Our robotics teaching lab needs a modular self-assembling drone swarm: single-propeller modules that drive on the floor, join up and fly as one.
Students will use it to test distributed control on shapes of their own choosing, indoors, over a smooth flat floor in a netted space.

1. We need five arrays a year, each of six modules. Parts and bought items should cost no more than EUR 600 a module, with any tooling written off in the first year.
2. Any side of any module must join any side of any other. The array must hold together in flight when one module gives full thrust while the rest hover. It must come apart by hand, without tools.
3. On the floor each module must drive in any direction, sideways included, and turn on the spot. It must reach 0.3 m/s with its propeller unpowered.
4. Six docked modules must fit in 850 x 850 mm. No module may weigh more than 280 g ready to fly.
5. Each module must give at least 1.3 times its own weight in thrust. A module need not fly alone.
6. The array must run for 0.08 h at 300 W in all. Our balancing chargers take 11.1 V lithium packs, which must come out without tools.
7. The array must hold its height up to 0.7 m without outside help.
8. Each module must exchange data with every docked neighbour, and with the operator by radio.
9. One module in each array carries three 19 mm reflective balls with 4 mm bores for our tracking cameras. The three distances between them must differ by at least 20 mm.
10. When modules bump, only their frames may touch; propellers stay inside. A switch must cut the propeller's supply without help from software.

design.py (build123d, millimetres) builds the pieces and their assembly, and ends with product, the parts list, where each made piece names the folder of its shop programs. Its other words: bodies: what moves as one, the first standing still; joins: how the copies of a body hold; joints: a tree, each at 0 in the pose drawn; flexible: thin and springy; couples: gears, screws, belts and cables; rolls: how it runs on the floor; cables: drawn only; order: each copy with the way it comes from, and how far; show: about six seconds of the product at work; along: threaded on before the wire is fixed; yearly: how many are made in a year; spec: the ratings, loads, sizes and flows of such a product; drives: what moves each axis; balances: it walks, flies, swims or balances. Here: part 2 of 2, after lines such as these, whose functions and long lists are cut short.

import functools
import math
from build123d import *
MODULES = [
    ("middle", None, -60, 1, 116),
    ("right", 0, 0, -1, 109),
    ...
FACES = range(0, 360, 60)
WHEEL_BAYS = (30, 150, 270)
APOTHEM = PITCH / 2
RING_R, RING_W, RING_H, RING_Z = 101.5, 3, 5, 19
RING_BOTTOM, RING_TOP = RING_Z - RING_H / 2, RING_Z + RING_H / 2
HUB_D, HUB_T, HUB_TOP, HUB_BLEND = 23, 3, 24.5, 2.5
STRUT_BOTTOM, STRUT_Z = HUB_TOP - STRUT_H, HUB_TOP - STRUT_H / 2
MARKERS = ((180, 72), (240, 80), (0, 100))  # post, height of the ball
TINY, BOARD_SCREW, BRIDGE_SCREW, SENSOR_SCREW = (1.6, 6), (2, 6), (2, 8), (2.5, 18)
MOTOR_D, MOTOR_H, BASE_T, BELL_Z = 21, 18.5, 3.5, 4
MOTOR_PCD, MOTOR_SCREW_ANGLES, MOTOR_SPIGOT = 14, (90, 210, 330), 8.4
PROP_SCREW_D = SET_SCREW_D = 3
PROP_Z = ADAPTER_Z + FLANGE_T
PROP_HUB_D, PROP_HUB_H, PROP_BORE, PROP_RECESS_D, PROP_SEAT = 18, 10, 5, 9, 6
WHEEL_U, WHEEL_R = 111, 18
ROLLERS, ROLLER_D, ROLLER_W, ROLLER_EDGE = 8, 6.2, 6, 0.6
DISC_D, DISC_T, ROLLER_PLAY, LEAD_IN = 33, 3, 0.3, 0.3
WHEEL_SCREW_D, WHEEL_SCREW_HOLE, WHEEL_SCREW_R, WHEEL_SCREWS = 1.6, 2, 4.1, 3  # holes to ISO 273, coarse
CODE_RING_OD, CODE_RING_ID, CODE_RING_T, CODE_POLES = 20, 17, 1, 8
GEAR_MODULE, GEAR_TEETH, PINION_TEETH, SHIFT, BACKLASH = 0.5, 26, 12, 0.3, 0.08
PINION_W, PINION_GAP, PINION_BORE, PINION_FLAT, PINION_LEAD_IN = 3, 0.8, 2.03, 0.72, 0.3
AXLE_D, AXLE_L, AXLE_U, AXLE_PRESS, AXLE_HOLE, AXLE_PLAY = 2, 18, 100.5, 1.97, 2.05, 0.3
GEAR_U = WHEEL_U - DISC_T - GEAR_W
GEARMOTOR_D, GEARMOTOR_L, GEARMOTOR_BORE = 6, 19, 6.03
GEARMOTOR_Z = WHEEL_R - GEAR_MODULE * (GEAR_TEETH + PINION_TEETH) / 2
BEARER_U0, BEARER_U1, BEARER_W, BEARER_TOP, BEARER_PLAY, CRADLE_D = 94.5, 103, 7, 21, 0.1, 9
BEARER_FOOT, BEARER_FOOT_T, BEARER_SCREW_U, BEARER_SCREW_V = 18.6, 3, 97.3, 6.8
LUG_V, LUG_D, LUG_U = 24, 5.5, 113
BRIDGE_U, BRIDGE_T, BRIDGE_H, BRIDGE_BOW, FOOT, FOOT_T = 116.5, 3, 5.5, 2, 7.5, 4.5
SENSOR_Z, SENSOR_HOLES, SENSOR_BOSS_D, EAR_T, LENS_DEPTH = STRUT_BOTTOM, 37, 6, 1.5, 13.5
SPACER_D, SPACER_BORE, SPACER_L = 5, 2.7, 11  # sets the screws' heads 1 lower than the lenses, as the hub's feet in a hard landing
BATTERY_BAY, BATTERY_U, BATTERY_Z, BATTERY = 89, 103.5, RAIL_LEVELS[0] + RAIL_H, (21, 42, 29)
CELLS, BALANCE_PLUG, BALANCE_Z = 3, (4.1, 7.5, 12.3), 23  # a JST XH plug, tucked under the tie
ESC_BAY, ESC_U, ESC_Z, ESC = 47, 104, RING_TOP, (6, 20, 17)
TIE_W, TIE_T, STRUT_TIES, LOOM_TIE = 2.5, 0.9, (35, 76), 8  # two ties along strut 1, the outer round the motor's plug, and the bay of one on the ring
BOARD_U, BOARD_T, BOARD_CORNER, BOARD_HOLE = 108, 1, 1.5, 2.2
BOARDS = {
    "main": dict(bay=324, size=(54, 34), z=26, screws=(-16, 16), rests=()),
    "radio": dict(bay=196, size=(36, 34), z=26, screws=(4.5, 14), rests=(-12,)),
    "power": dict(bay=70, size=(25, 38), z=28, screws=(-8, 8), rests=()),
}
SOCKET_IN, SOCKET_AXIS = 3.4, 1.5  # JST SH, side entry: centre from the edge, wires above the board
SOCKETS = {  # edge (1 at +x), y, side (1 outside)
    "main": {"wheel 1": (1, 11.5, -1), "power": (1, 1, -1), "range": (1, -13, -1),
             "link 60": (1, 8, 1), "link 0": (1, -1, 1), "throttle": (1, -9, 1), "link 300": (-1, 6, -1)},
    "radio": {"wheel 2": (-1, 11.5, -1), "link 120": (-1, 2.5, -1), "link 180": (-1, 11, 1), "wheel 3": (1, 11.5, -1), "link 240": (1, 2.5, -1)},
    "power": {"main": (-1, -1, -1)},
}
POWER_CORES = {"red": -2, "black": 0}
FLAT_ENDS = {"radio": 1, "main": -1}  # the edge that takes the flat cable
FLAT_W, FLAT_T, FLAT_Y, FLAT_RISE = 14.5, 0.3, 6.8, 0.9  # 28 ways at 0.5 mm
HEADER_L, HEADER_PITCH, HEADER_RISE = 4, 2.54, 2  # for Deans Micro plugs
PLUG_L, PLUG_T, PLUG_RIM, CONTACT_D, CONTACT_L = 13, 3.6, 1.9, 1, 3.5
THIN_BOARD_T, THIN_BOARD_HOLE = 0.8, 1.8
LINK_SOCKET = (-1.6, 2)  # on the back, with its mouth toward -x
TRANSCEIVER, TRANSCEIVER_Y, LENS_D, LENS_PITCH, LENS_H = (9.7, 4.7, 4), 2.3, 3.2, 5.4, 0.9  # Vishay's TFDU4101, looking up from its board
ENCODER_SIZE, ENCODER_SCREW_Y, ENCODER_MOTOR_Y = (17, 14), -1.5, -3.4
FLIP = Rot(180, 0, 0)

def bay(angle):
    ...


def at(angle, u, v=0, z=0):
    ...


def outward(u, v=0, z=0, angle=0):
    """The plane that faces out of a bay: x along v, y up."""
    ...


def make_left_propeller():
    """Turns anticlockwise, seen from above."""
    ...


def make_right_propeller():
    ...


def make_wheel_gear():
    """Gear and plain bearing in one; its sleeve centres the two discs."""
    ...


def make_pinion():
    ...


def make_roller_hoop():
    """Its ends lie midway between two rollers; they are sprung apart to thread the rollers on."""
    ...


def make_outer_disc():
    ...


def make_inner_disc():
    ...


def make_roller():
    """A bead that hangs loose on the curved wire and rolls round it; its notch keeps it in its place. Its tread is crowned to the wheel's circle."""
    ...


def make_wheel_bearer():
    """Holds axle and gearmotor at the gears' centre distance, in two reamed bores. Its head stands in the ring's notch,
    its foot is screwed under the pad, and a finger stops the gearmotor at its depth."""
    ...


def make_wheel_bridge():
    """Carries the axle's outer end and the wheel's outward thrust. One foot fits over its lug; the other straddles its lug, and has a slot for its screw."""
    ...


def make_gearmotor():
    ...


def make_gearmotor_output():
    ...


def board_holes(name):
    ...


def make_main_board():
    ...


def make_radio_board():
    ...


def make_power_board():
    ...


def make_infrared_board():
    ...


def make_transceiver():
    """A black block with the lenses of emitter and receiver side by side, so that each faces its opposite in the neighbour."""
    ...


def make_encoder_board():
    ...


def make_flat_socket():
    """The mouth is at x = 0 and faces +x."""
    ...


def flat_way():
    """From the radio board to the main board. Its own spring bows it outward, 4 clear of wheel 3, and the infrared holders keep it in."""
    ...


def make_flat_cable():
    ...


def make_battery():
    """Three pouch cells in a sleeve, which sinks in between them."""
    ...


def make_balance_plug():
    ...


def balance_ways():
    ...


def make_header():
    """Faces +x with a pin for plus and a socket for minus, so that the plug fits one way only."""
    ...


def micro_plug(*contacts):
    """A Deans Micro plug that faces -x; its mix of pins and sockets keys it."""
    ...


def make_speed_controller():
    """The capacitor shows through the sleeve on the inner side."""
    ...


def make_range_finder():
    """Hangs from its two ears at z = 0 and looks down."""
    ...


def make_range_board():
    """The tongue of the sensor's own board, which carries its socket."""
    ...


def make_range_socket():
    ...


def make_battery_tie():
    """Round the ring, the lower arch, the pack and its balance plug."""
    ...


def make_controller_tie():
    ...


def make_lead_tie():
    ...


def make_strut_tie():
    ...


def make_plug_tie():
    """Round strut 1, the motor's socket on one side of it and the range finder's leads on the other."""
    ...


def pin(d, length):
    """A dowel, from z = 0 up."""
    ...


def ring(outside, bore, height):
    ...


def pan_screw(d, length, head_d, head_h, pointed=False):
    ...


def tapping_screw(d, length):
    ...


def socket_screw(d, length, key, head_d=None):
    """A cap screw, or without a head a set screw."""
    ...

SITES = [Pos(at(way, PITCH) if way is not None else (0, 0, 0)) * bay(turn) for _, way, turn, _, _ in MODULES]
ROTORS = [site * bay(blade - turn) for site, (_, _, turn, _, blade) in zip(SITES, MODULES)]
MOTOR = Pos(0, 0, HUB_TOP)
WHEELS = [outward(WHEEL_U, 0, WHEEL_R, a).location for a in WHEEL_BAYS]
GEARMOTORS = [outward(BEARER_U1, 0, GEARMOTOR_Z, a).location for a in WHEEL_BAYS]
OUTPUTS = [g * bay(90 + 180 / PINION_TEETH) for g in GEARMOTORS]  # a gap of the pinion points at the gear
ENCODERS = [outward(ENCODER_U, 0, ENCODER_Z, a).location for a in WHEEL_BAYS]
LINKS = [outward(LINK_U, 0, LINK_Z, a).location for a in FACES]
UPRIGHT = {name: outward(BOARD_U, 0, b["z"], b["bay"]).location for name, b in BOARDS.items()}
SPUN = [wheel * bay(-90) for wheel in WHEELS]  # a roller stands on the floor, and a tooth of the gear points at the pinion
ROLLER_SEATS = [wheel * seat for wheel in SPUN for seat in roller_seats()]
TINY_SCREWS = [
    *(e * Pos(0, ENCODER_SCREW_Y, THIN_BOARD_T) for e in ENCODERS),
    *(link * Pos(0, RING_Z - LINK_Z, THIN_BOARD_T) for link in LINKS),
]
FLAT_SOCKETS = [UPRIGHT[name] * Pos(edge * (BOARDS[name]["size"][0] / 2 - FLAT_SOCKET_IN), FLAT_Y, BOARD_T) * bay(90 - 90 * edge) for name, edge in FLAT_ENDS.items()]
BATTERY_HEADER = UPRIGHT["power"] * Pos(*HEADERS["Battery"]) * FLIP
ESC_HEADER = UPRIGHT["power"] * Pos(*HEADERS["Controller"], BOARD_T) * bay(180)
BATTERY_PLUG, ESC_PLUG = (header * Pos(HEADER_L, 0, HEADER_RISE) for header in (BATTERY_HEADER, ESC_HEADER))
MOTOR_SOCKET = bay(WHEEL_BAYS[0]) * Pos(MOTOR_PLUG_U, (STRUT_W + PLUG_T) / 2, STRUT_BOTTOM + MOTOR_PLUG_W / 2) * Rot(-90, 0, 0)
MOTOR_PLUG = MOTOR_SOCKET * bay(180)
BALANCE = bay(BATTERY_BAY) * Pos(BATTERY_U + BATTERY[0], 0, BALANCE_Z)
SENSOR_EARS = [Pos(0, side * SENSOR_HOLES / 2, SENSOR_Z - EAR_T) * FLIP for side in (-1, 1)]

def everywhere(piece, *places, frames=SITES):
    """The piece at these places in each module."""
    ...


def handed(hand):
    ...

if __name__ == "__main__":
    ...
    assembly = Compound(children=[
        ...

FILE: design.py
        *everywhere(make_left_propeller(), Pos(0, 0, PROP_Z), frames=handed(1)),  # Left propeller
        *everywhere(make_right_propeller(), Pos(0, 0, PROP_Z), frames=handed(-1)),  # Right propeller
        *everywhere(ring(7, 3.2, 0.5), Pos(0, 0, PROP_Z + PROP_SEAT), frames=ROTORS),  # Propeller washer
        *everywhere(socket_screw(PROP_SCREW_D, 6, 2.5, 5.5), Pos(0, 0, PROP_Z + PROP_SEAT + 0.5), frames=ROTORS),  # Propeller screw
        *everywhere(make_wheel_bearer(), *map(bay, WHEEL_BAYS)),  # Wheel bearer
        *everywhere(tapping_screw(*BRIDGE_SCREW), *(Pos(at(a, BEARER_SCREW_U, v, RING_BOTTOM - BEARER_FOOT_T)) * FLIP for a in WHEEL_BAYS for v in (-BEARER_SCREW_V, BEARER_SCREW_V))),  # Bearer screw
        *everywhere(make_gearmotor(), *GEARMOTORS),  # Gearmotor
        *everywhere(make_gearmotor_output(), *OUTPUTS),  # Gearmotor output
        *everywhere(make_pinion(), *(shaft * Pos(0, 0, PINION_GAP) for shaft in OUTPUTS)),  # Pinion
        *everywhere(make_wheel_gear(), *(w * Pos(0, 0, GEAR_U - WHEEL_U) for w in SPUN)),  # Wheel gear
        *everywhere(make_inner_disc(), *(w * FLIP for w in SPUN)),  # Inner disc
        *everywhere(make_outer_disc(), *SPUN),  # Outer disc
        *everywhere(ring(CODE_RING_OD, CODE_RING_ID, CODE_RING_T), *(w * Pos(0, 0, -DISC_T) for w in SPUN)),  # Encoder ring
        *everywhere(make_roller_hoop(), *SPUN),  # Roller hoop
        *everywhere(make_roller(), *ROLLER_SEATS),  # Roller
        *everywhere(pan_screw(WHEEL_SCREW_D, 10, 3.2, 1.3), *(w * Pos(at(k * 360 / WHEEL_SCREWS, WHEEL_SCREW_R, 0, DISC_T)) for w in SPUN for k in range(WHEEL_SCREWS))),  # Wheel screw
        *everywhere(pin(AXLE_D, AXLE_L), *(w * Pos(0, 0, AXLE_U - WHEEL_U) for w in WHEELS)),  # Axle
        *everywhere(make_wheel_bridge(), *(bay(a) * Pos(0, 0, WHEEL_R) for a in WHEEL_BAYS)),  # Wheel bridge
        *everywhere(make_encoder_board(), *ENCODERS),  # Encoder board
        *everywhere(make_infrared_board(), *LINKS),  # Infrared board
        *everywhere(make_transceiver(), *(link * Pos(0, TRANSCEIVER_Y, THIN_BOARD_T) for link in LINKS)),  # Infrared transceiver
        *everywhere(make_main_board(), UPRIGHT["main"]),  # Main board
        *everywhere(make_radio_board(), UPRIGHT["radio"]),  # Radio board
        *everywhere(make_power_board(), UPRIGHT["power"]),  # Power board
        *everywhere(tapping_screw(*TINY), *TINY_SCREWS),  # Tiny screw
        *everywhere(tapping_screw(*BRIDGE_SCREW), *(outward(BRIDGE_U, v, WHEEL_R, a).location for a in WHEEL_BAYS for v in (-LUG_V, LUG_V))),  # Bridge screw
        *everywhere(tapping_screw(*BOARD_SCREW), *(UPRIGHT[name] * Pos(*hole, BOARD_T) for name in BOARDS for hole in board_holes(name))),  # Board screw
        *everywhere(make_flat_socket(), *FLAT_SOCKETS),  # Flat cable socket
        *everywhere(make_flat_cable(), Pos(0, 0, BOARDS["main"]["z"] + FLAT_Y)),  # Flat cable
        *everywhere(make_range_finder(), Pos(0, 0, SENSOR_Z)),  # Range finder
        *everywhere(make_range_board(), Pos(0, 0, SENSOR_Z)),  # Range finder board
        *everywhere(make_range_socket(), Pos(0, 0, SENSOR_Z)),  # Range finder socket
        *everywhere(ring(SPACER_D, SPACER_BORE, SPACER_L), *SENSOR_EARS),  # Sensor spacer
        *everywhere(tapping_screw(*SENSOR_SCREW), *(ear * Pos(0, 0, SPACER_L) for ear in SENSOR_EARS)),  # Sensor screw
        *everywhere(make_speed_controller(), bay(ESC_BAY) * Pos(ESC_U, 0, ESC_Z)),  # Speed controller
        *everywhere(make_battery(), bay(BATTERY_BAY) * Pos(BATTERY_U, 0, BATTERY_Z)),  # Battery
        *everywhere(make_balance_plug(), BALANCE),  # Balance plug
        *everywhere(make_header(), BATTERY_HEADER),  # Battery header
        *everywhere(micro_plug("socket", "pin"), BATTERY_PLUG),  # Battery plug
        *everywhere(make_header(), ESC_HEADER),  # Controller header
        *everywhere(micro_plug("socket", "pin"), ESC_PLUG),  # Controller plug
        *everywhere(micro_plug("socket", "socket", "pin"), MOTOR_SOCKET),  # Motor socket
        *everywhere(micro_plug("socket", "pin", "pin"), MOTOR_PLUG),  # Motor plug
        *everywhere(make_battery_tie(), bay(BATTERY_BAY)),  # Battery tie
        *everywhere(make_controller_tie(), bay(ESC_BAY)),  # Controller tie
        *everywhere(make_lead_tie(), bay(LOOM_TIE) * Pos(RING_R, 0)),  # Lead tie
        *everywhere(make_strut_tie(), bay(WHEEL_BAYS[0]) * Pos(STRUT_TIES[0], 0) * bay(90)),  # Strut tie
        *everywhere(make_plug_tie(), bay(WHEEL_BAYS[0]) * Pos(STRUT_TIES[1], 0) * bay(90)),  # Plug tie
    ])


# ---------------------------------------------------------------- leads

def point(place, *xyz):
    return (place * Pos(*xyz)).position


def way(place, *xyz):
    return point(place, *xyz) - place.position


def socket(board, name, across):
    """A contact in the mouth of a board's socket, so far from its middle toward its last way, and the way into it.
    Every lead joins like-numbered ways, however its two sockets are turned."""
    edge, y, side = SOCKETS[board][name]
    x, z = edge * (BOARDS[board]["size"][0] / 2 - 0.8), BOARD_T + SOCKET_AXIS if side > 0 else -SOCKET_AXIS
    return point(UPRIGHT[board], x, y + edge * side * across, z), way(UPRIGHT[board], -edge, 0, 0)


def tail(plug, y):
    """The back of a plug at one of its contacts, and the way into it."""
    return point(plug, PLUG_L, y, 0), way(plug, -1, 0, 0)


def leaving(end):
    return end[0], -end[1]


def rim(*stations):
    """Points round the rim, each as angle, radius and height."""
    return [at(a, r, 0, z) for a, r, z in stations]


def loom(lift, r, z):
    """The way inside encoder 1, which keeps the leads off its wheel, through the tie on the ring at r and z, and round post 0."""
    return rim((35, 96.6, 31.5 + lift), (27, 96.5, 31.3 + lift), (19, r - 1.2, 25.5 + lift), (LOOM_TIE + 2.5, r, z + 0.2), (LOOM_TIE - 2, r, z),
               (0, r - 1.2, z + 1.8), (353, 99.5, 25 + lift))


def module_leads():
    """Each lead of one module: diameter, colour, first end, points on the way, last end."""
    up, strut = Vector(0, 0, 1), WHEEL_BAYS[0]
    esc_back, esc_top, battery_top = ESC_U + ESC[0] / 2, ESC_Z + ESC[2], BATTERY_Z + BATTERY[2]
    leads = []
    for k, colour in enumerate(("red", "black")):
        side = 1 - 2 * k
        core = POWER_CORES[colour]
        leads += [
            (1.6, colour, (at(BATTERY_BAY, 116 + side * 1.5, -17, battery_top), up),
             [at(BATTERY_BAY, 116 + side * 1.5, -14 - side, battery_top + 10 + side * 1.5), at(BATTERY_BAY, 112 + side, -6 + side, battery_top + 12 + side * 1.5),
              at(BATTERY_BAY, 108.5, -5.5 + side * 1.5, battery_top + 6 + side * 0.3)],
             tail(BATTERY_PLUG, -side * HEADER_PITCH / 2)),
            (1.6, colour, leaving(tail(ESC_PLUG, -side * HEADER_PITCH / 2)), [], (at(ESC_BAY, esc_back + 1, ESC[1] / 2, 35 + side * 1.2), at(ESC_BAY, 0, -1))),
            (1.2, colour, leaving(socket("power", "main", core)),
             rim((60, 106.4, 27 + core), (52, 99.6 - side * 0.9, 29), (44, 97.3, 31 + side * 0.7)) + loom(side * 0.7, 99.3, RING_Z + side * 0.6) + rim((346, 105.5, 27.3 + side * 0.7)),
             socket("main", "power", core)),
        ]
    for k, (colour, z) in enumerate(zip(("black", "blue", "yellow", "red"), balance_ways())):
        mouth = point(BALANCE, BALANCE_PLUG[0] / 2, -BALANCE_PLUG[1] / 2, z)
        leads.append((0.8, colour, (point(BALANCE, 0, -17, z), at(BATTERY_BAY, 1)), [point(BALANCE, 3.2, -13, z)], (mouth, at(BATTERY_BAY, 0, 1))))
    for k in (-1, 0, 1):
        z = STRUT_Z + 1.4 * k
        leads += [
            (1.3, "black", (at(ESC_BAY, esc_back, -6 + 1.6 * k, esc_top), up), [*rim((43 + k, 102.5, 43), (40 + k, 96, 37 + k)), at(strut, 90.5, 6 + k, 26 + 2.4 * k)],
             tail(MOTOR_SOCKET, -k * HEADER_PITCH)),
            (1.3, "black", leaving(tail(MOTOR_PLUG, k * HEADER_PITCH)), [*(at(strut, u, 2.4, z) for u in (48, 38, 32)), at(46 + 5 * k, 20, 0, HUB_TOP + 1 + 0.5 * k)],
             (at(48 + 8 * k, MOTOR_D / 2, 0, HUB_TOP + BASE_T / 2), at(48 + 8 * k, -1))),
        ]
    for k, colour in zip((-1, 0, 1), ("red", "black", "white")):  # as thick as a JST SH contact takes
        z = STRUT_Z + 1.2 * k
        leads.append((0.8, colour, (Vector(15.5, -2 * k, SENSOR_Z - 4.1), Vector(1, 0)),
                      [at(strut, 25, -7 - k, z - 4), *(at(strut, u, -2.3, z) for u in (33, 38, 55, 73, 79)), *rim((21, 91, z - 3), (10, 95.6, z - 6), (0, 97.4, z - 7.6), (349, 103, z - 8))],
                      socket("main", "range", -k)))
    for side in (-1, 1):
        link = {a: (point(place, LINK_SOCKET[0] - SOCKET_IN + 0.8, LINK_SOCKET[1] + side / 2, -SOCKET_AXIS), way(place, -1, 0, 0)) for a, place in zip(FACES, LINKS)}
        encoder = [(point(e, side / 2, ENCODER_SIZE[1] / 2 - 0.8, -SOCKET_AXIS), up) for e in ENCODERS]
        throttle = (at(ESC_BAY, ESC_U + 1.6, -ESC[1] / 2, 29 + side / 2), at(ESC_BAY, 0, -1))
        for d, first, between, board, name in (
            (0.7, throttle, rim((38.3, 102.6, 29.4)) + loom(-1.7, 98.4, RING_Z - 0.7) + rim((349.5, 107, 22.8), (344.5, 114, 18.5)), "main", "throttle"),
            (0.7, link[0], rim((353, 117.5, 24.6), (346, 116, 24.9)), "main", "link 0"),
            (0.7, link[60], rim((55.3, 115, 25.5), (54.8, 107.5, 29.5), (51.5, 99.6, 31.4), (44, 97.3, 33.4)) + loom(2.4, 98.4, RING_Z + 0.7) + rim((346, 108, 32)), "main", "link 60"),
            (0.7, link[120], rim((115.3, 115.5, 25.5), (116, 110.5, 28), (123.5, 108, 30), (136, 101.5, 33), (145, 96.8, 33), (155, 96.8, 33), (166, 101.5, 31), (180, 106.6, 28.5)), "radio", "link 120"),
            (0.7, link[180], rim((175.2, 117, 27), (175.6, 114.5, 33), (181, 112.7, 36.6)), "radio", "link 180"),
            (0.7, link[240], rim((234.5, 117, 24), (230, 112.5, 23.8), (220, 109.5, 27)), "radio", "link 240"),
            (0.7, link[300], rim((295, 116, 24), (294.6, 111.5, 24), (298, 109.8, 28.5), (303.5, 110.6, 31.7)), "main", "link 300"),
            (1, encoder[0], rim((26.5, 100.8, 41), (12, 105, 39.5), (0, 107, 38.5), (347, 109.5, 37.5)), "main", "wheel 1"),
            (1, encoder[1], rim((153.5, 100.8, 41), (168, 105, 39.5), (180, 107, 37.7)), "radio", "wheel 2"),
            (1, encoder[2], rim((266.5, 100.8, 41), (252, 105.5, 39.5), (240, 107.5, 38.5), (220, 108.5, 37.5)), "radio", "wheel 3"),
        ):
            edge, _, face = SOCKETS[board][name]
            twist = up if edge == face else way(UPRIGHT[board], 0, 0, 1)  # half a turn before a socket whose ways count downward
            strand = [p + up * side * d / 2 for p in between[:-1]] + [between[-1] + twist * side * d / 2]
            leads.append((d, "white", first, strand, socket(board, name, side / 2)))
    for dz in (-FLAT_W / 2 + 0.5, FLAT_W / 2 - 1.5):
        line = flat_way().moved(Pos(0, 0, BOARDS["main"]["z"] + FLAT_Y + dz))
        leads.append((FLAT_T, "#d6d3de", (line @ 0, line % 0), [line @ (k / 12) for k in range(1, 12)], (line @ 1, line % 1)))
    for a, board in zip(WHEEL_BAYS, ENCODERS):
        for k, colour in enumerate(("red", "black")):
            rear, mouth = BEARER_U1 - GEARMOTOR_L, point(board, ENCODER_SIZE[0] / 2 - 0.8, ENCODER_MOTOR_Y + 0.5 - k, -SOCKET_AXIS)
            leads.append((0.5, colour, (at(a, rear, 1.2 - 2.4 * k, GEARMOTOR_Z - 1), at(a, -1)),
                          [at(a, rear - 3 - k, 3.8 - k, GEARMOTOR_Z - 0.5), at(a, rear + 2 - k, 9 + k, 12), at(a, 92 - k, 13.5 + k, 20 - k), at(a, 97, 12.5 + k / 2, 25.4 - k)], (mouth, at(a, 0, -1))))
    return leads


def cable(body, site, d, colour, first, between, last):
    points = [first[0], *between, last[0]]
    ways = [first[1], *((b - a).normalized() + (c - b).normalized() for a, b, c in zip(points, points[1:], points[2:])), last[1]]
    return {"d": d, "finish": f"{colour} plastic", "through": [[body, point(site, *p), way(site, *w.normalized())] for p, w in zip(points, ways)]}


# ---------------------------------------------------------------- the product

# At 8800 rpm the propeller takes 0.055 N m and so 7.9 A: the motor needs 6.8 + 2.4 = 9.2 V of the 9.7 V that the loaded pack leaves it.
FLIGHT_MOTOR = "brushless outrunner motor 21 x 18.5, 12 slots, 14 poles, 1300 rpm/V, 0.3 ohm, 11.1 V 55 W, 75 W in bursts"
PROPELLER = "moulded three-blade propeller 7.5 x 3.5 in, 5 mm bore with drive hole, balanced to 0.1 g mm"
PACK = "lithium polymer battery 3S 11.1 V 500 mAh 25C with balance lead"
GEARMOTOR = "DC planetary gear motor 6 x 19, 136:1, 415 rpm at 5 V 0.5 W"
RANGE_FINDER = "infrared range sensor Sharp GP2Y0A21YK0F, 10 to 80 cm, 5 V"
WHEEL_RATIO = GEAR_TEETH / PINION_TEETH
DOCK_TRAVEL, PROP_RPM, WHEEL_RPM = 60, 8800, 190  # 3.9 N of thrust against 2.45 N of weight; 0.36 m/s on the floor
FIXED_MOTOR = ("Motor base", "Motor stator", "Motor winding")
TURNING_MOTOR = ("Motor bell", "Motor shaft", "Motor clip")
SENSOR = ("Range finder", "Range finder board", "Range finder socket")
TIES = ("Battery tie", "Controller tie", "Lead tie", "Strut tie", "Plug tie")
bodies, joins, joints, couples, drives, order, cables = {}, [], [], [], [], [], []


def named(piece, k, each=1):
    """The copies of a piece in the k-th module or wheel, which has so many of it."""
    return [f"{piece}-{k * each + i + 1}" for i in range(each)]


def put(copies, place, *xyz, travel=30):
    return {"put": copies, "from": way(place, *xyz).normalized(), "travel": travel}


def hinge(name, on, place):
    return {"name": name, "type": "hinge", "on": on, "moves": name, "at": place.position, "axis": way(place, 0, 0, 1)}


def add_wheel(module, m, j):
    """Lists one wheel drive, and gives the steps that fit it to the cage."""
    w, name, pinion_body = len(WHEELS) * m + j, f"{module} wheel {j + 1}", f"{module} pinion {j + 1}"
    place, face = SITES[m] * WHEELS[j], SITES[m] * bay(WHEEL_BAYS[j])
    bearer, motor, output, pinion, gear, inner, outer, code, wire, axle, bridge, encoder = (f"{piece}-{w + 1}" for piece in (
        "Wheel bearer", "Gearmotor", "Gearmotor output", "Pinion", "Wheel gear", "Inner disc", "Outer disc", "Encoder ring", "Roller hoop", "Axle", "Wheel bridge", "Encoder board"))
    rollers, screws = named("Roller", w, ROLLERS), named("Wheel screw", w, WHEEL_SCREWS)
    tiny, bearer_screws, bridge_screws = named("Tiny screw", m, len(TINY_SCREWS)), named("Bearer screw", w, 2), named("Bridge screw", w, 2)

    bodies[module] += [bearer, motor, axle, bridge, encoder, *bearer_screws, *bridge_screws]
    bodies[name] = [gear, inner, outer, code, wire, *screws]
    bodies[pinion_body] = [output, pinion]
    joins.extend([[axle, bearer, "press"], [motor, bearer, "glue"], [code, inner, "glue"], [output, pinion, "glue"]])  # the flat drives the pinion, removable retainer keeps it on
    joints.extend([hinge(name, module, place), hinge(pinion_body, module, SITES[m] * GEARMOTORS[j])])
    couples.append({"follows": pinion_body, "drive": name, "ratio": -WHEEL_RATIO, "between": [pinion, gear]})
    drives.append({"joint": name, "by": [motor, output], "rated": 0.014, "peak": 0.03, "speed": WHEEL_RPM * 6})
    for i, roller in enumerate(rollers):
        seat = SITES[m] * ROLLER_SEATS[j * ROLLERS + i]
        bodies[f"{name} roller {i + 1}"] = [roller]
        joints.append({**hinge(f"{name} roller {i + 1}", name, seat), "slack": True})  # a bead on its wire
    order.append({"group": f"{name} hoop", "steps": [{"put": [wire]}, {"put": rollers, "along": wire}]})
    order.append({"group": name, "steps": [
        {"put": [inner]}, put([code], place, 0, 0, -1, travel=5), put([gear], place, 0, 0, -1, travel=12),
        put([f"@{name} hoop"], place, 0, 0, 1, travel=10), put([outer], place, 0, 0, 1, travel=8), put(screws, place, 0, 0, 1, travel=14)]})
    order.append({"group": f"{name} drive", "steps": [
        {"put": [bearer]}, put([axle], face, 1, 0, 0, travel=6), put([motor, output], face, 1, 0, 0, travel=22), put([pinion], face, 1, 0, 0, travel=5),
        put([f"@{name}"], face, 1, 0, 0, travel=18)]})
    return [
        put([encoder], face, 1, 0, 0, travel=45), put([tiny[j]], face, 1, 0, 0, travel=45),
        put([f"@{name} drive"], face, 0, 0, -1, travel=36), put(bearer_screws, face, 0, 0, -1, travel=22),
        put([bridge], face, 1, 0, 0, travel=35), put(bridge_screws, face, 1, 0, 0, travel=35)]

def add_module(m, module, direction, hand):
    """Lists one module, and the order in which it is built aside."""
    site, rotor, propeller_body = SITES[m], ROTORS[m], f"{module} propeller"
    one = {piece: f"{piece}-{m + 1}" for piece in (
        *FIXED_MOTOR, *TURNING_MOTOR, "Propeller adapter", "Set screw", "Drive pin", "Propeller washer", "Propeller screw", "Main board", "Radio board", "Power board",
        "Flat cable", *SENSOR, "Speed controller", "Battery", "Balance plug", "Battery header", "Battery plug", "Controller header", "Controller plug", "Motor socket", "Motor plug", *TIES)}
    some = {piece: named(piece, m, each) for piece, each in (
        ("Docking magnet", 24), ("Motor bearing", 2), ("Motor screw", 3), ("Infrared board", 6), ("Infrared transceiver", 6), ("Tiny screw", len(TINY_SCREWS)),
        ("Board screw", 6), ("Flat cable socket", 2), ("Sensor spacer", 2), ("Sensor screw", 2))}
    cage, balls = (f"Cage-{m}", []) if m else ("Marker cage-1", named("Marker ball", 0, len(MARKERS)))
    propeller = f"{'Left' if hand > 0 else 'Right'} propeller-{sum(other[3] == hand for other in MODULES[:m + 1])}"
    turning = [one[piece] for piece in (*TURNING_MOTOR, "Propeller adapter", "Set screw", "Drive pin", "Propeller washer", "Propeller screw")]

    bodies[module] = [cage, *balls, *(copy for copy in one.values() if copy not in turning), *sum(some.values(), [])]
    bodies[propeller_body] = [*turning, propeller]
    if m:
        joints.append({"name": f"{module} dock", "type": "slide", "on": "middle", "moves": module, "at": at(direction, APOTHEM, 0, RING_Z),
                       "axis": at(direction, 1), "range": [0, DOCK_TRAVEL], "loose": True})
    joints.append(hinge(propeller_body, module, site * MOTOR))
    drives.append({"joint": propeller_body, "by": [one["Motor stator"], one["Motor bell"]], "rated": 0.045, "peak": 0.055, "speed": PROP_RPM * 6})
    joins.extend([copy, cage, "glue"] for copy in some["Docking magnet"] + balls)
    joins.extend([one[tie], cage, "tie"] for tie in TIES)
    joins.extend([one[a], one[b], how] for a, b, how in (
        ("Drive pin", "Propeller adapter", "glue"), ("Battery tie", "Battery", "tie"), ("Controller tie", "Speed controller", "tie"), ("Plug tie", "Motor socket", "tie"),
        ("Battery header", "Power board", "solder"), ("Controller header", "Power board", "solder"),
        ("Set screw", "Propeller adapter", "glue"), ("Propeller screw", "Propeller adapter", "glue"),  # removable thread locker
        # Plugs are held by their sprung contacts, and pulled by hand
        ("Battery plug", "Battery header", "press"), ("Controller plug", "Controller header", "press"), ("Motor plug", "Motor socket", "press")))
    joins.extend([screw, one["Motor base"], "glue"] for screw in some["Motor screw"])  # removable thread locker
    on_board = {"power": [(one["Battery header"], -1), (one["Controller header"], 1)]}
    for name, flat_socket in zip(FLAT_ENDS, some["Flat cable socket"]):
        on_board[name] = [(flat_socket, 1)]
        joins.extend([[flat_socket, one[f"{name.title()} board"], "solder"], [one["Flat cable"], flat_socket, "clamp"]])
    cables.extend(cable(module, site, *lead) for lead in LEADS)

    # With the cage on its back, the magnets go in by polarity, each off the end of one stack: the marked north face outward in the bulges, inward in the hollows
    low_bulges, low_hollows, *upper = (some["Docking magnet"][k:k + len(FACES)] for k in range(0, 4 * len(FACES), len(FACES)))
    steps = [{"put": [cage]}, put(low_bulges, site, 0, 0, -1, travel=8), put(low_hollows, site, 0, 0, -1, travel=8)]
    steps += [{"put": [magnet], "path": [(0, 0, -6), way(site * bay(a), 40, 0, 0)]} for row in upper for magnet, a in zip(row, FACES)]
    for j in range(len(WHEELS)):
        steps += add_wheel(module, m, j)
    steps += [
        put([one[piece] for piece in FIXED_MOTOR + TURNING_MOTOR] + some["Motor bearing"], site, 0, 0, 1, travel=45), put(some["Motor screw"], site, 0, 0, -1, travel=25),
        put([one[piece] for piece in SENSOR], site, 0, 0, -1, travel=20), put(some["Sensor spacer"], site, 0, 0, -1, travel=20), put(some["Sensor screw"], site, 0, 0, -1, travel=25)]
    for a, link, board, transceiver, screw in zip(FACES, LINKS, some["Infrared board"], some["Infrared transceiver"], some["Tiny screw"][len(WHEELS):]):
        joins.append([transceiver, board, "solder"])
        order.append({"group": f"{module} link {a}", "steps": [{"put": [board]}, put([transceiver], site * link, 0, 0, 1, travel=6)]})
        steps += [put([f"@{module} link {a}"], site * link, 0, 0, 1, travel=15), put([screw], site * link, 0, 0, 1, travel=15)]
    for k, name in enumerate(BOARDS):
        place = site * UPRIGHT[name]
        order.append({"group": f"{module} {name} board", "steps": [{"put": [one[f"{name.title()} board"]]}, *(put([part], place, 0, 0, side, travel=6) for part, side in on_board[name])]})
        slant = 0.2 if name == "power" else 0  # past the infrared holder beside it
        steps += [put([f"@{module} {name} board"], place, slant, 0, 1, travel=45), put(some["Board screw"][2 * k:2 * k + 2], place, 0, 0, 1, travel=45)]
    steps += [
        {"put": [one["Flat cable"]], "in_place": "threaded"},  # bent in behind the rails and pushed into both sockets
        {"put": [one["Speed controller"]], "path": [(0, 0, 2), way(site * bay(ESC_BAY), 40, 0, 0)]}, put([one["Controller plug"]], site * ESC_PLUG, 1, 0, 0, travel=5),
        put([one["Motor socket"]], site * MOTOR_SOCKET, 0, 0, 1, travel=10), put([one["Motor plug"]], site * MOTOR_PLUG, 1, 0, 0, travel=8),
        put([one["Battery"], one["Balance plug"]], site * bay(BATTERY_BAY), 1, 0, 0, travel=45),
        {"put": [one[tie] for tie in TIES], "in_place": "tied"},
        put([f"@{module} adapter"], site, 0, 0, 1), put([one["Set screw"]], rotor, -1, 0, 0, travel=10),
        put([propeller], site, 0, 0, 1, travel=20), put([one["Propeller washer"]], site, 0, 0, 1, travel=15), put([one["Propeller screw"]], site, 0, 0, 1, travel=20),
        put([one["Battery plug"]], site * BATTERY_PLUG, 1, 0, 0, travel=8)]  # last, with the main switch off
    if balls:
        steps.append(put(balls, site, 0, 0, 1, travel=40))
    order.append({"group": f"{module} adapter", "steps": [{"put": [one["Propeller adapter"]]}, put([one["Drive pin"]], site, 0, 0, 1, travel=10)]})
    order.append({"group": module, "steps": steps})
    order.append(put([f"@{module}"], bay(direction), 1, 0, 0, travel=DOCK_TRAVEL) if m else {"put": [f"@{module}"]})


def wheel_turn(axis, direction, distance):
    """How far a wheel turns while its module goes so far in a direction; the rollers take the rest."""
    return math.degrees(distance * math.sin(math.radians(axis - direction)) / WHEEL_R)


def driven_to(distance):
    move = {}
    for module, direction, turn, _, _ in MODULES[1:]:
        move[f"{module} dock"] = distance
        move.update({f"{module} wheel {j + 1}": wheel_turn(a + turn, direction, distance) for j, a in enumerate(WHEEL_BAYS)})
    return move


def rolled_to(distance):
    return {"roll": distance, **{wheel: wheel_turn(axis, 0, distance) for wheel, axis in WHEEL_AXES.items() if axis % 180 != 90}}


def spun_to(turns):
    return {f"{module} propeller": hand * turns * 360 for module, _, _, hand, _ in MODULES}


LEADS = module_leads()
WHEEL_AXES = {f"{module} wheel {j + 1}": a + turn for module, _, turn, _, _ in MODULES for j, a in enumerate(WHEEL_BAYS)}
for number, (module_name, dock_direction, _, prop_hand, _) in enumerate(MODULES):
    add_module(number, module_name, dock_direction, prop_hand)

product = {
    "name": "Modular self-assembling drone swarm",
    "yearly": 5,
    "pieces": {
        "Marker cage": {"folder": "marker_cage", "material": "PA12", "finish": "white plastic"},
        "Cage": {"folder": "cage", "material": "PA12", "finish": "white plastic"},
        "Wheel bearer": {"folder": "wheel_bearer", "material": "PA12", "finish": "white plastic"},
        "Wheel bridge": {"folder": "wheel_bridge", "material": "PA12", "finish": "white plastic"},
        "Inner disc": {"folder": "inner_disc", "material": "PA12", "finish": "white plastic"},
        "Outer disc": {"folder": "outer_disc", "material": "PA12", "finish": "white plastic"},
        "Propeller adapter": {"folder": "propeller_adapter", "material": "aluminium 6061-T6", "finish": "black anodised aluminium"},
        "Roller": {"folder": "roller", "material": "acetal (POM)", "finish": "white plastic"},
        "Roller hoop": {"folder": "roller_hoop", "material": "stainless spring steel 301", "finish": "stainless steel"},
        "Wheel gear": {"folder": "wheel_gear", "material": "acetal (POM)", "finish": "white plastic"},
        "Pinion": {"folder": "pinion", "material": "brass C360", "finish": "brass"},
        "Main board": {"folder": "main_board", "material": "FR4", "finish": "#1c4a2e plastic"},
        "Radio board": {"folder": "radio_board", "material": "FR4", "finish": "#1c4a2e plastic"},
        "Power board": {"folder": "power_board", "material": "FR4", "finish": "#1c4a2e plastic"},
        "Infrared board": {"folder": "infrared_board", "material": "FR4", "finish": "#1c4a2e plastic"},
        "Encoder board": {"folder": "encoder_board", "material": "FR4", "finish": "#4f8a4c plastic"},
        "Left propeller": {"bought": f"{PROPELLER}, anticlockwise", "material": "PA6-GF30", "finish": "#35322c plastic", "grams": 9.5},
        "Right propeller": {"bought": f"{PROPELLER}, clockwise", "material": "PA6-GF30", "finish": "#35322c plastic", "grams": 9.5},
        "Motor base": {"bought": FLIGHT_MOTOR, "material": "aluminium", "finish": "black paint", "grams": 3,
                       "threads": [{"male": False, "d": 2, "pitch": 0.4, "from": at(a, MOTOR_PCD / 2), "to": at(a, MOTOR_PCD / 2, 0, BASE_T)} for a in MOTOR_SCREW_ANGLES]},
        "Motor stator": {"bought": FLIGHT_MOTOR, "material": "steel", "finish": "steel", "grams": 5.5},
        "Motor winding": {"bought": FLIGHT_MOTOR, "material": "copper", "finish": "copper", "grams": 3.5},
        "Motor bearing": {"bought": FLIGHT_MOTOR, "material": "steel", "finish": "steel", "grams": 0.45},
        "Motor bell": {"bought": FLIGHT_MOTOR, "material": "steel", "finish": "#1d1230 paint", "grams": 8},
        "Motor shaft": {"bought": FLIGHT_MOTOR, "material": "steel", "finish": "steel", "grams": 1.4},
        "Motor clip": {"bought": FLIGHT_MOTOR, "material": "steel", "finish": "steel", "grams": 0.1},
        "Gearmotor": {"bought": GEARMOTOR, "material": "steel", "finish": "brass", "grams": 2.8},
        "Gearmotor output": {"bought": GEARMOTOR, "material": "steel", "finish": "steel", "grams": 0.2},
        "Encoder ring": {"bought": "bonded magnet ring 20 x 17 x 1, 8 poles", "material": "neodymium", "finish": "dark grey plastic", "grams": 0.5},
        "Speed controller": {"bought": "brushless speed controller 3S 11.1 V 10 A, sleeved, with leads", "material": "PVC", "finish": "#5a524e plastic", "grams": 7},
        "Battery": {"bought": PACK, "material": "lithium polymer", "finish": "#dcb81e plastic", "grams": 47},  # taken out and charged on a balancing charger
        "Balance plug": {"bought": PACK, "material": "PA6", "finish": "white plastic", "grams": 0.5},
        "Battery plug": {"bought": "polarised battery plug Deans Micro 2-pole 10 A", "material": "PA6", "finish": "#d0281c plastic", "grams": 0.5},
        "Battery header": {"bought": "polarised right-angle header Deans Micro 2-pole 10 A", "material": "brass", "finish": "black plastic", "grams": 0.3},
        "Controller plug": {"bought": "polarised plug Deans Micro 2-pole 10 A", "material": "PA6", "finish": "black plastic", "grams": 0.5},
        "Controller header": {"bought": "polarised right-angle header Deans Micro 2-pole 10 A", "material": "brass", "finish": "black plastic", "grams": 0.3},
        "Motor socket": {"bought": "polarised socket Deans Micro 3-pole 10 A", "material": "PA6", "finish": "black plastic", "grams": 0.7},
        "Motor plug": {"bought": "polarised plug Deans Micro 3-pole 10 A", "material": "PA6", "finish": "black plastic", "grams": 0.7},
        "Infrared transceiver": {"bought": "infrared transceiver module Vishay TFDU4101, 115 kbit/s, 3.3 V", "material": "FR4", "finish": "#1e1b18 plastic", "grams": 0.2},
        "Range finder": {"bought": RANGE_FINDER, "material": "ABS", "finish": "black plastic", "grams": 3},
        "Range finder board": {"bought": RANGE_FINDER, "material": "FR4", "finish": "#5f7a2e plastic", "grams": 0.2},
        "Range finder socket": {"bought": RANGE_FINDER, "material": "PA6", "finish": "white plastic", "grams": 0.4},
        "Sensor spacer": {"bought": "nylon spacer sleeve 5 x 2.7 x 11", "material": "PA6", "finish": "black plastic", "grams": 0.17},
        "Flat cable": {"bought": "flexible flat cable 28 x 0.5 mm, 220 long", "material": "PET", "finish": "#d6d3de plastic", "grams": 1.8, "flexible": True},
        "Flat cable socket": {"bought": "flat cable connector Hirose FH12-28S-0.5SH with flip-lock clip", "material": "brass", "finish": "#2a6fb8 plastic", "grams": 0.4},
        "Marker ball": {"bought": "retro-reflective tracking ball 19 mm", "material": "ABS", "finish": "#b4b0a6 plastic", "grams": 2.5},
        "Battery tie": {"bought": "releasable cable tie 2.5 x 200", "material": "PA6", "finish": "white plastic", "grams": 0.4, "flexible": True},
        "Controller tie": {"bought": "cable tie 2.5 x 100", "material": "PA6", "finish": "white plastic", "grams": 0.2, "flexible": True},
        "Lead tie": {"bought": "cable tie 2.5 x 60", "material": "PA6", "finish": "white plastic", "grams": 0.1, "flexible": True},
        "Strut tie": {"bought": "cable tie 2.5 x 60", "material": "PA6", "finish": "white plastic", "grams": 0.1, "flexible": True},
        "Plug tie": {"bought": "cable tie 2.5 x 60", "material": "PA6", "finish": "white plastic", "grams": 0.1, "flexible": True},
        "Docking magnet": {"bought": "block magnet 6 x 4 x 3 N52, poled through its 4 mm, north face marked", "material": "neodymium", "finish": "steel", "grams": 0.54},
        "Axle": {"bought": "ISO2338 2x18"},
        "Drive pin": {"bought": "ISO2338 2x8"},  # takes the propeller's torque, so that its screw holds for either hand
        "Motor screw": {"bought": "ISO4762 M2x6"},
        "Propeller screw": {"bought": "ISO4762 M3x6", "finish": "blackened steel"},
        "Propeller washer": {"bought": "ISO7089 M3", "finish": "blackened steel"},
        "Set screw": {"bought": "ISO4026 M3x5", "finish": "blackened steel"},
        "Wheel screw": {"bought": "ISO7045 M1.6x10"},
        "Tiny screw": {"bought": "TAPPING 1.6x6"},
        "Board screw": {"bought": "TAPPING 2x6"},
        "Bridge screw": {"bought": "TAPPING 2x8"},
        "Bearer screw": {"bought": "TAPPING 2x8"},
        "Sensor screw": {"bought": "TAPPING 2.5x18", "finish": "blackened steel"},
    },
    "bodies": bodies,
    "joins": joins,
    "joints": joints,
    "couples": couples,
    "drives": drives,
    "balances": True,  # as an array; a lone module can lift itself but not stay upright
    # The electrics of one module
    # Rails:
    #   11.1 V, 10 A from the battery, 8.6 A drawn at most: red plug, 10 A fuse, clamping diode, arming switch Si7141, black plug, 1.6 mm leads to the speed controller
    #   5 V, 2 A from the AP63205 on the power board, 1.4 A drawn at most: two cores of the "power" lead to the main board, three ways of the flat cable to the radio board
    #   3.3 V, 0.6 A from an AP2112 on each of those two boards: controller, gyro, barometer, radio, encoders and infrared links
    # Drives and sensors:
    #   flight motor, 4.9 A hovering (3 A from the pack), peak 7.9: 10 A speed controller, three 1.3 mm leads and a keyed plug along strut 1; set by the "throttle" lead
    #   gearmotor 1, 0.33 A stalled: DRV8847 on the main board, "wheel 1" lead, encoder board, keyed plug, two 0.5 mm leads
    #   gearmotors 2 and 3: DRV8847 on the radio board, "wheel 2" and "wheel 3" leads, likewise
    #   encoders: sine and cosine to the controller's converter, by the wheel leads (2 and 3 on through the flat cable)
    #   infrared links: a serial port each, by the "link" leads (120, 180 and 240 on through the flat cable)
    #   range finder: 5 V and a converter input, three 0.8 mm leads along strut 1 to the "range" socket; below its 10 cm the accelerometer carries the height on
    # Stopping (there is no brake or fan):
    #   The main switch, on the outside of the power board, shuts the 5 V converter off without the controller's help: wheels, logic and ARM go dead, and the arming switch opens.
    #   DRIVE wakes the H-bridges, and ARM, on a pin of its own, closes the arming switch. On the floor the modules drive and dock with ARM low, so the propellers have no supply.
    #   The first pack to fall to 10.5 V (a minute of hovering is left), or a lost radio link, is told to all modules by infrared: they land together under power, and drop ARM on the floor.
    #   In the air only the operator's stop command, the controller's watchdog or a tilt beyond any that an array takes in flight drops ARM. A pack that is left on is shut off at 8.4 V by the converter's enable divider.
    "cables": cables,
    "order": order,
    "rolls": {"along": [1, 0, 0], "wheels": [[wheel, *named("Roller", w, ROLLERS)] for w, (wheel, axis) in enumerate(WHEEL_AXES.items()) if axis % 180 == 90]},
    "show": [
        {"move": driven_to(DOCK_TRAVEL), "seconds": 1.2},
        {"move": driven_to(0), "seconds": 1.2},
        {"move": rolled_to(120), "seconds": 1.2},
        {"move": spun_to(1), "seconds": 0.8},
        {"move": spun_to(6), "seconds": 2, "steady": True},
    ],
    # 300 W with the motors near their rating; the array hovers on 200 W, and takes 550 W in a burst of full thrust
    "spec": {"grams": 1510, "volts": 11.1, "watts": 300, "run_hours": 0.08},
}
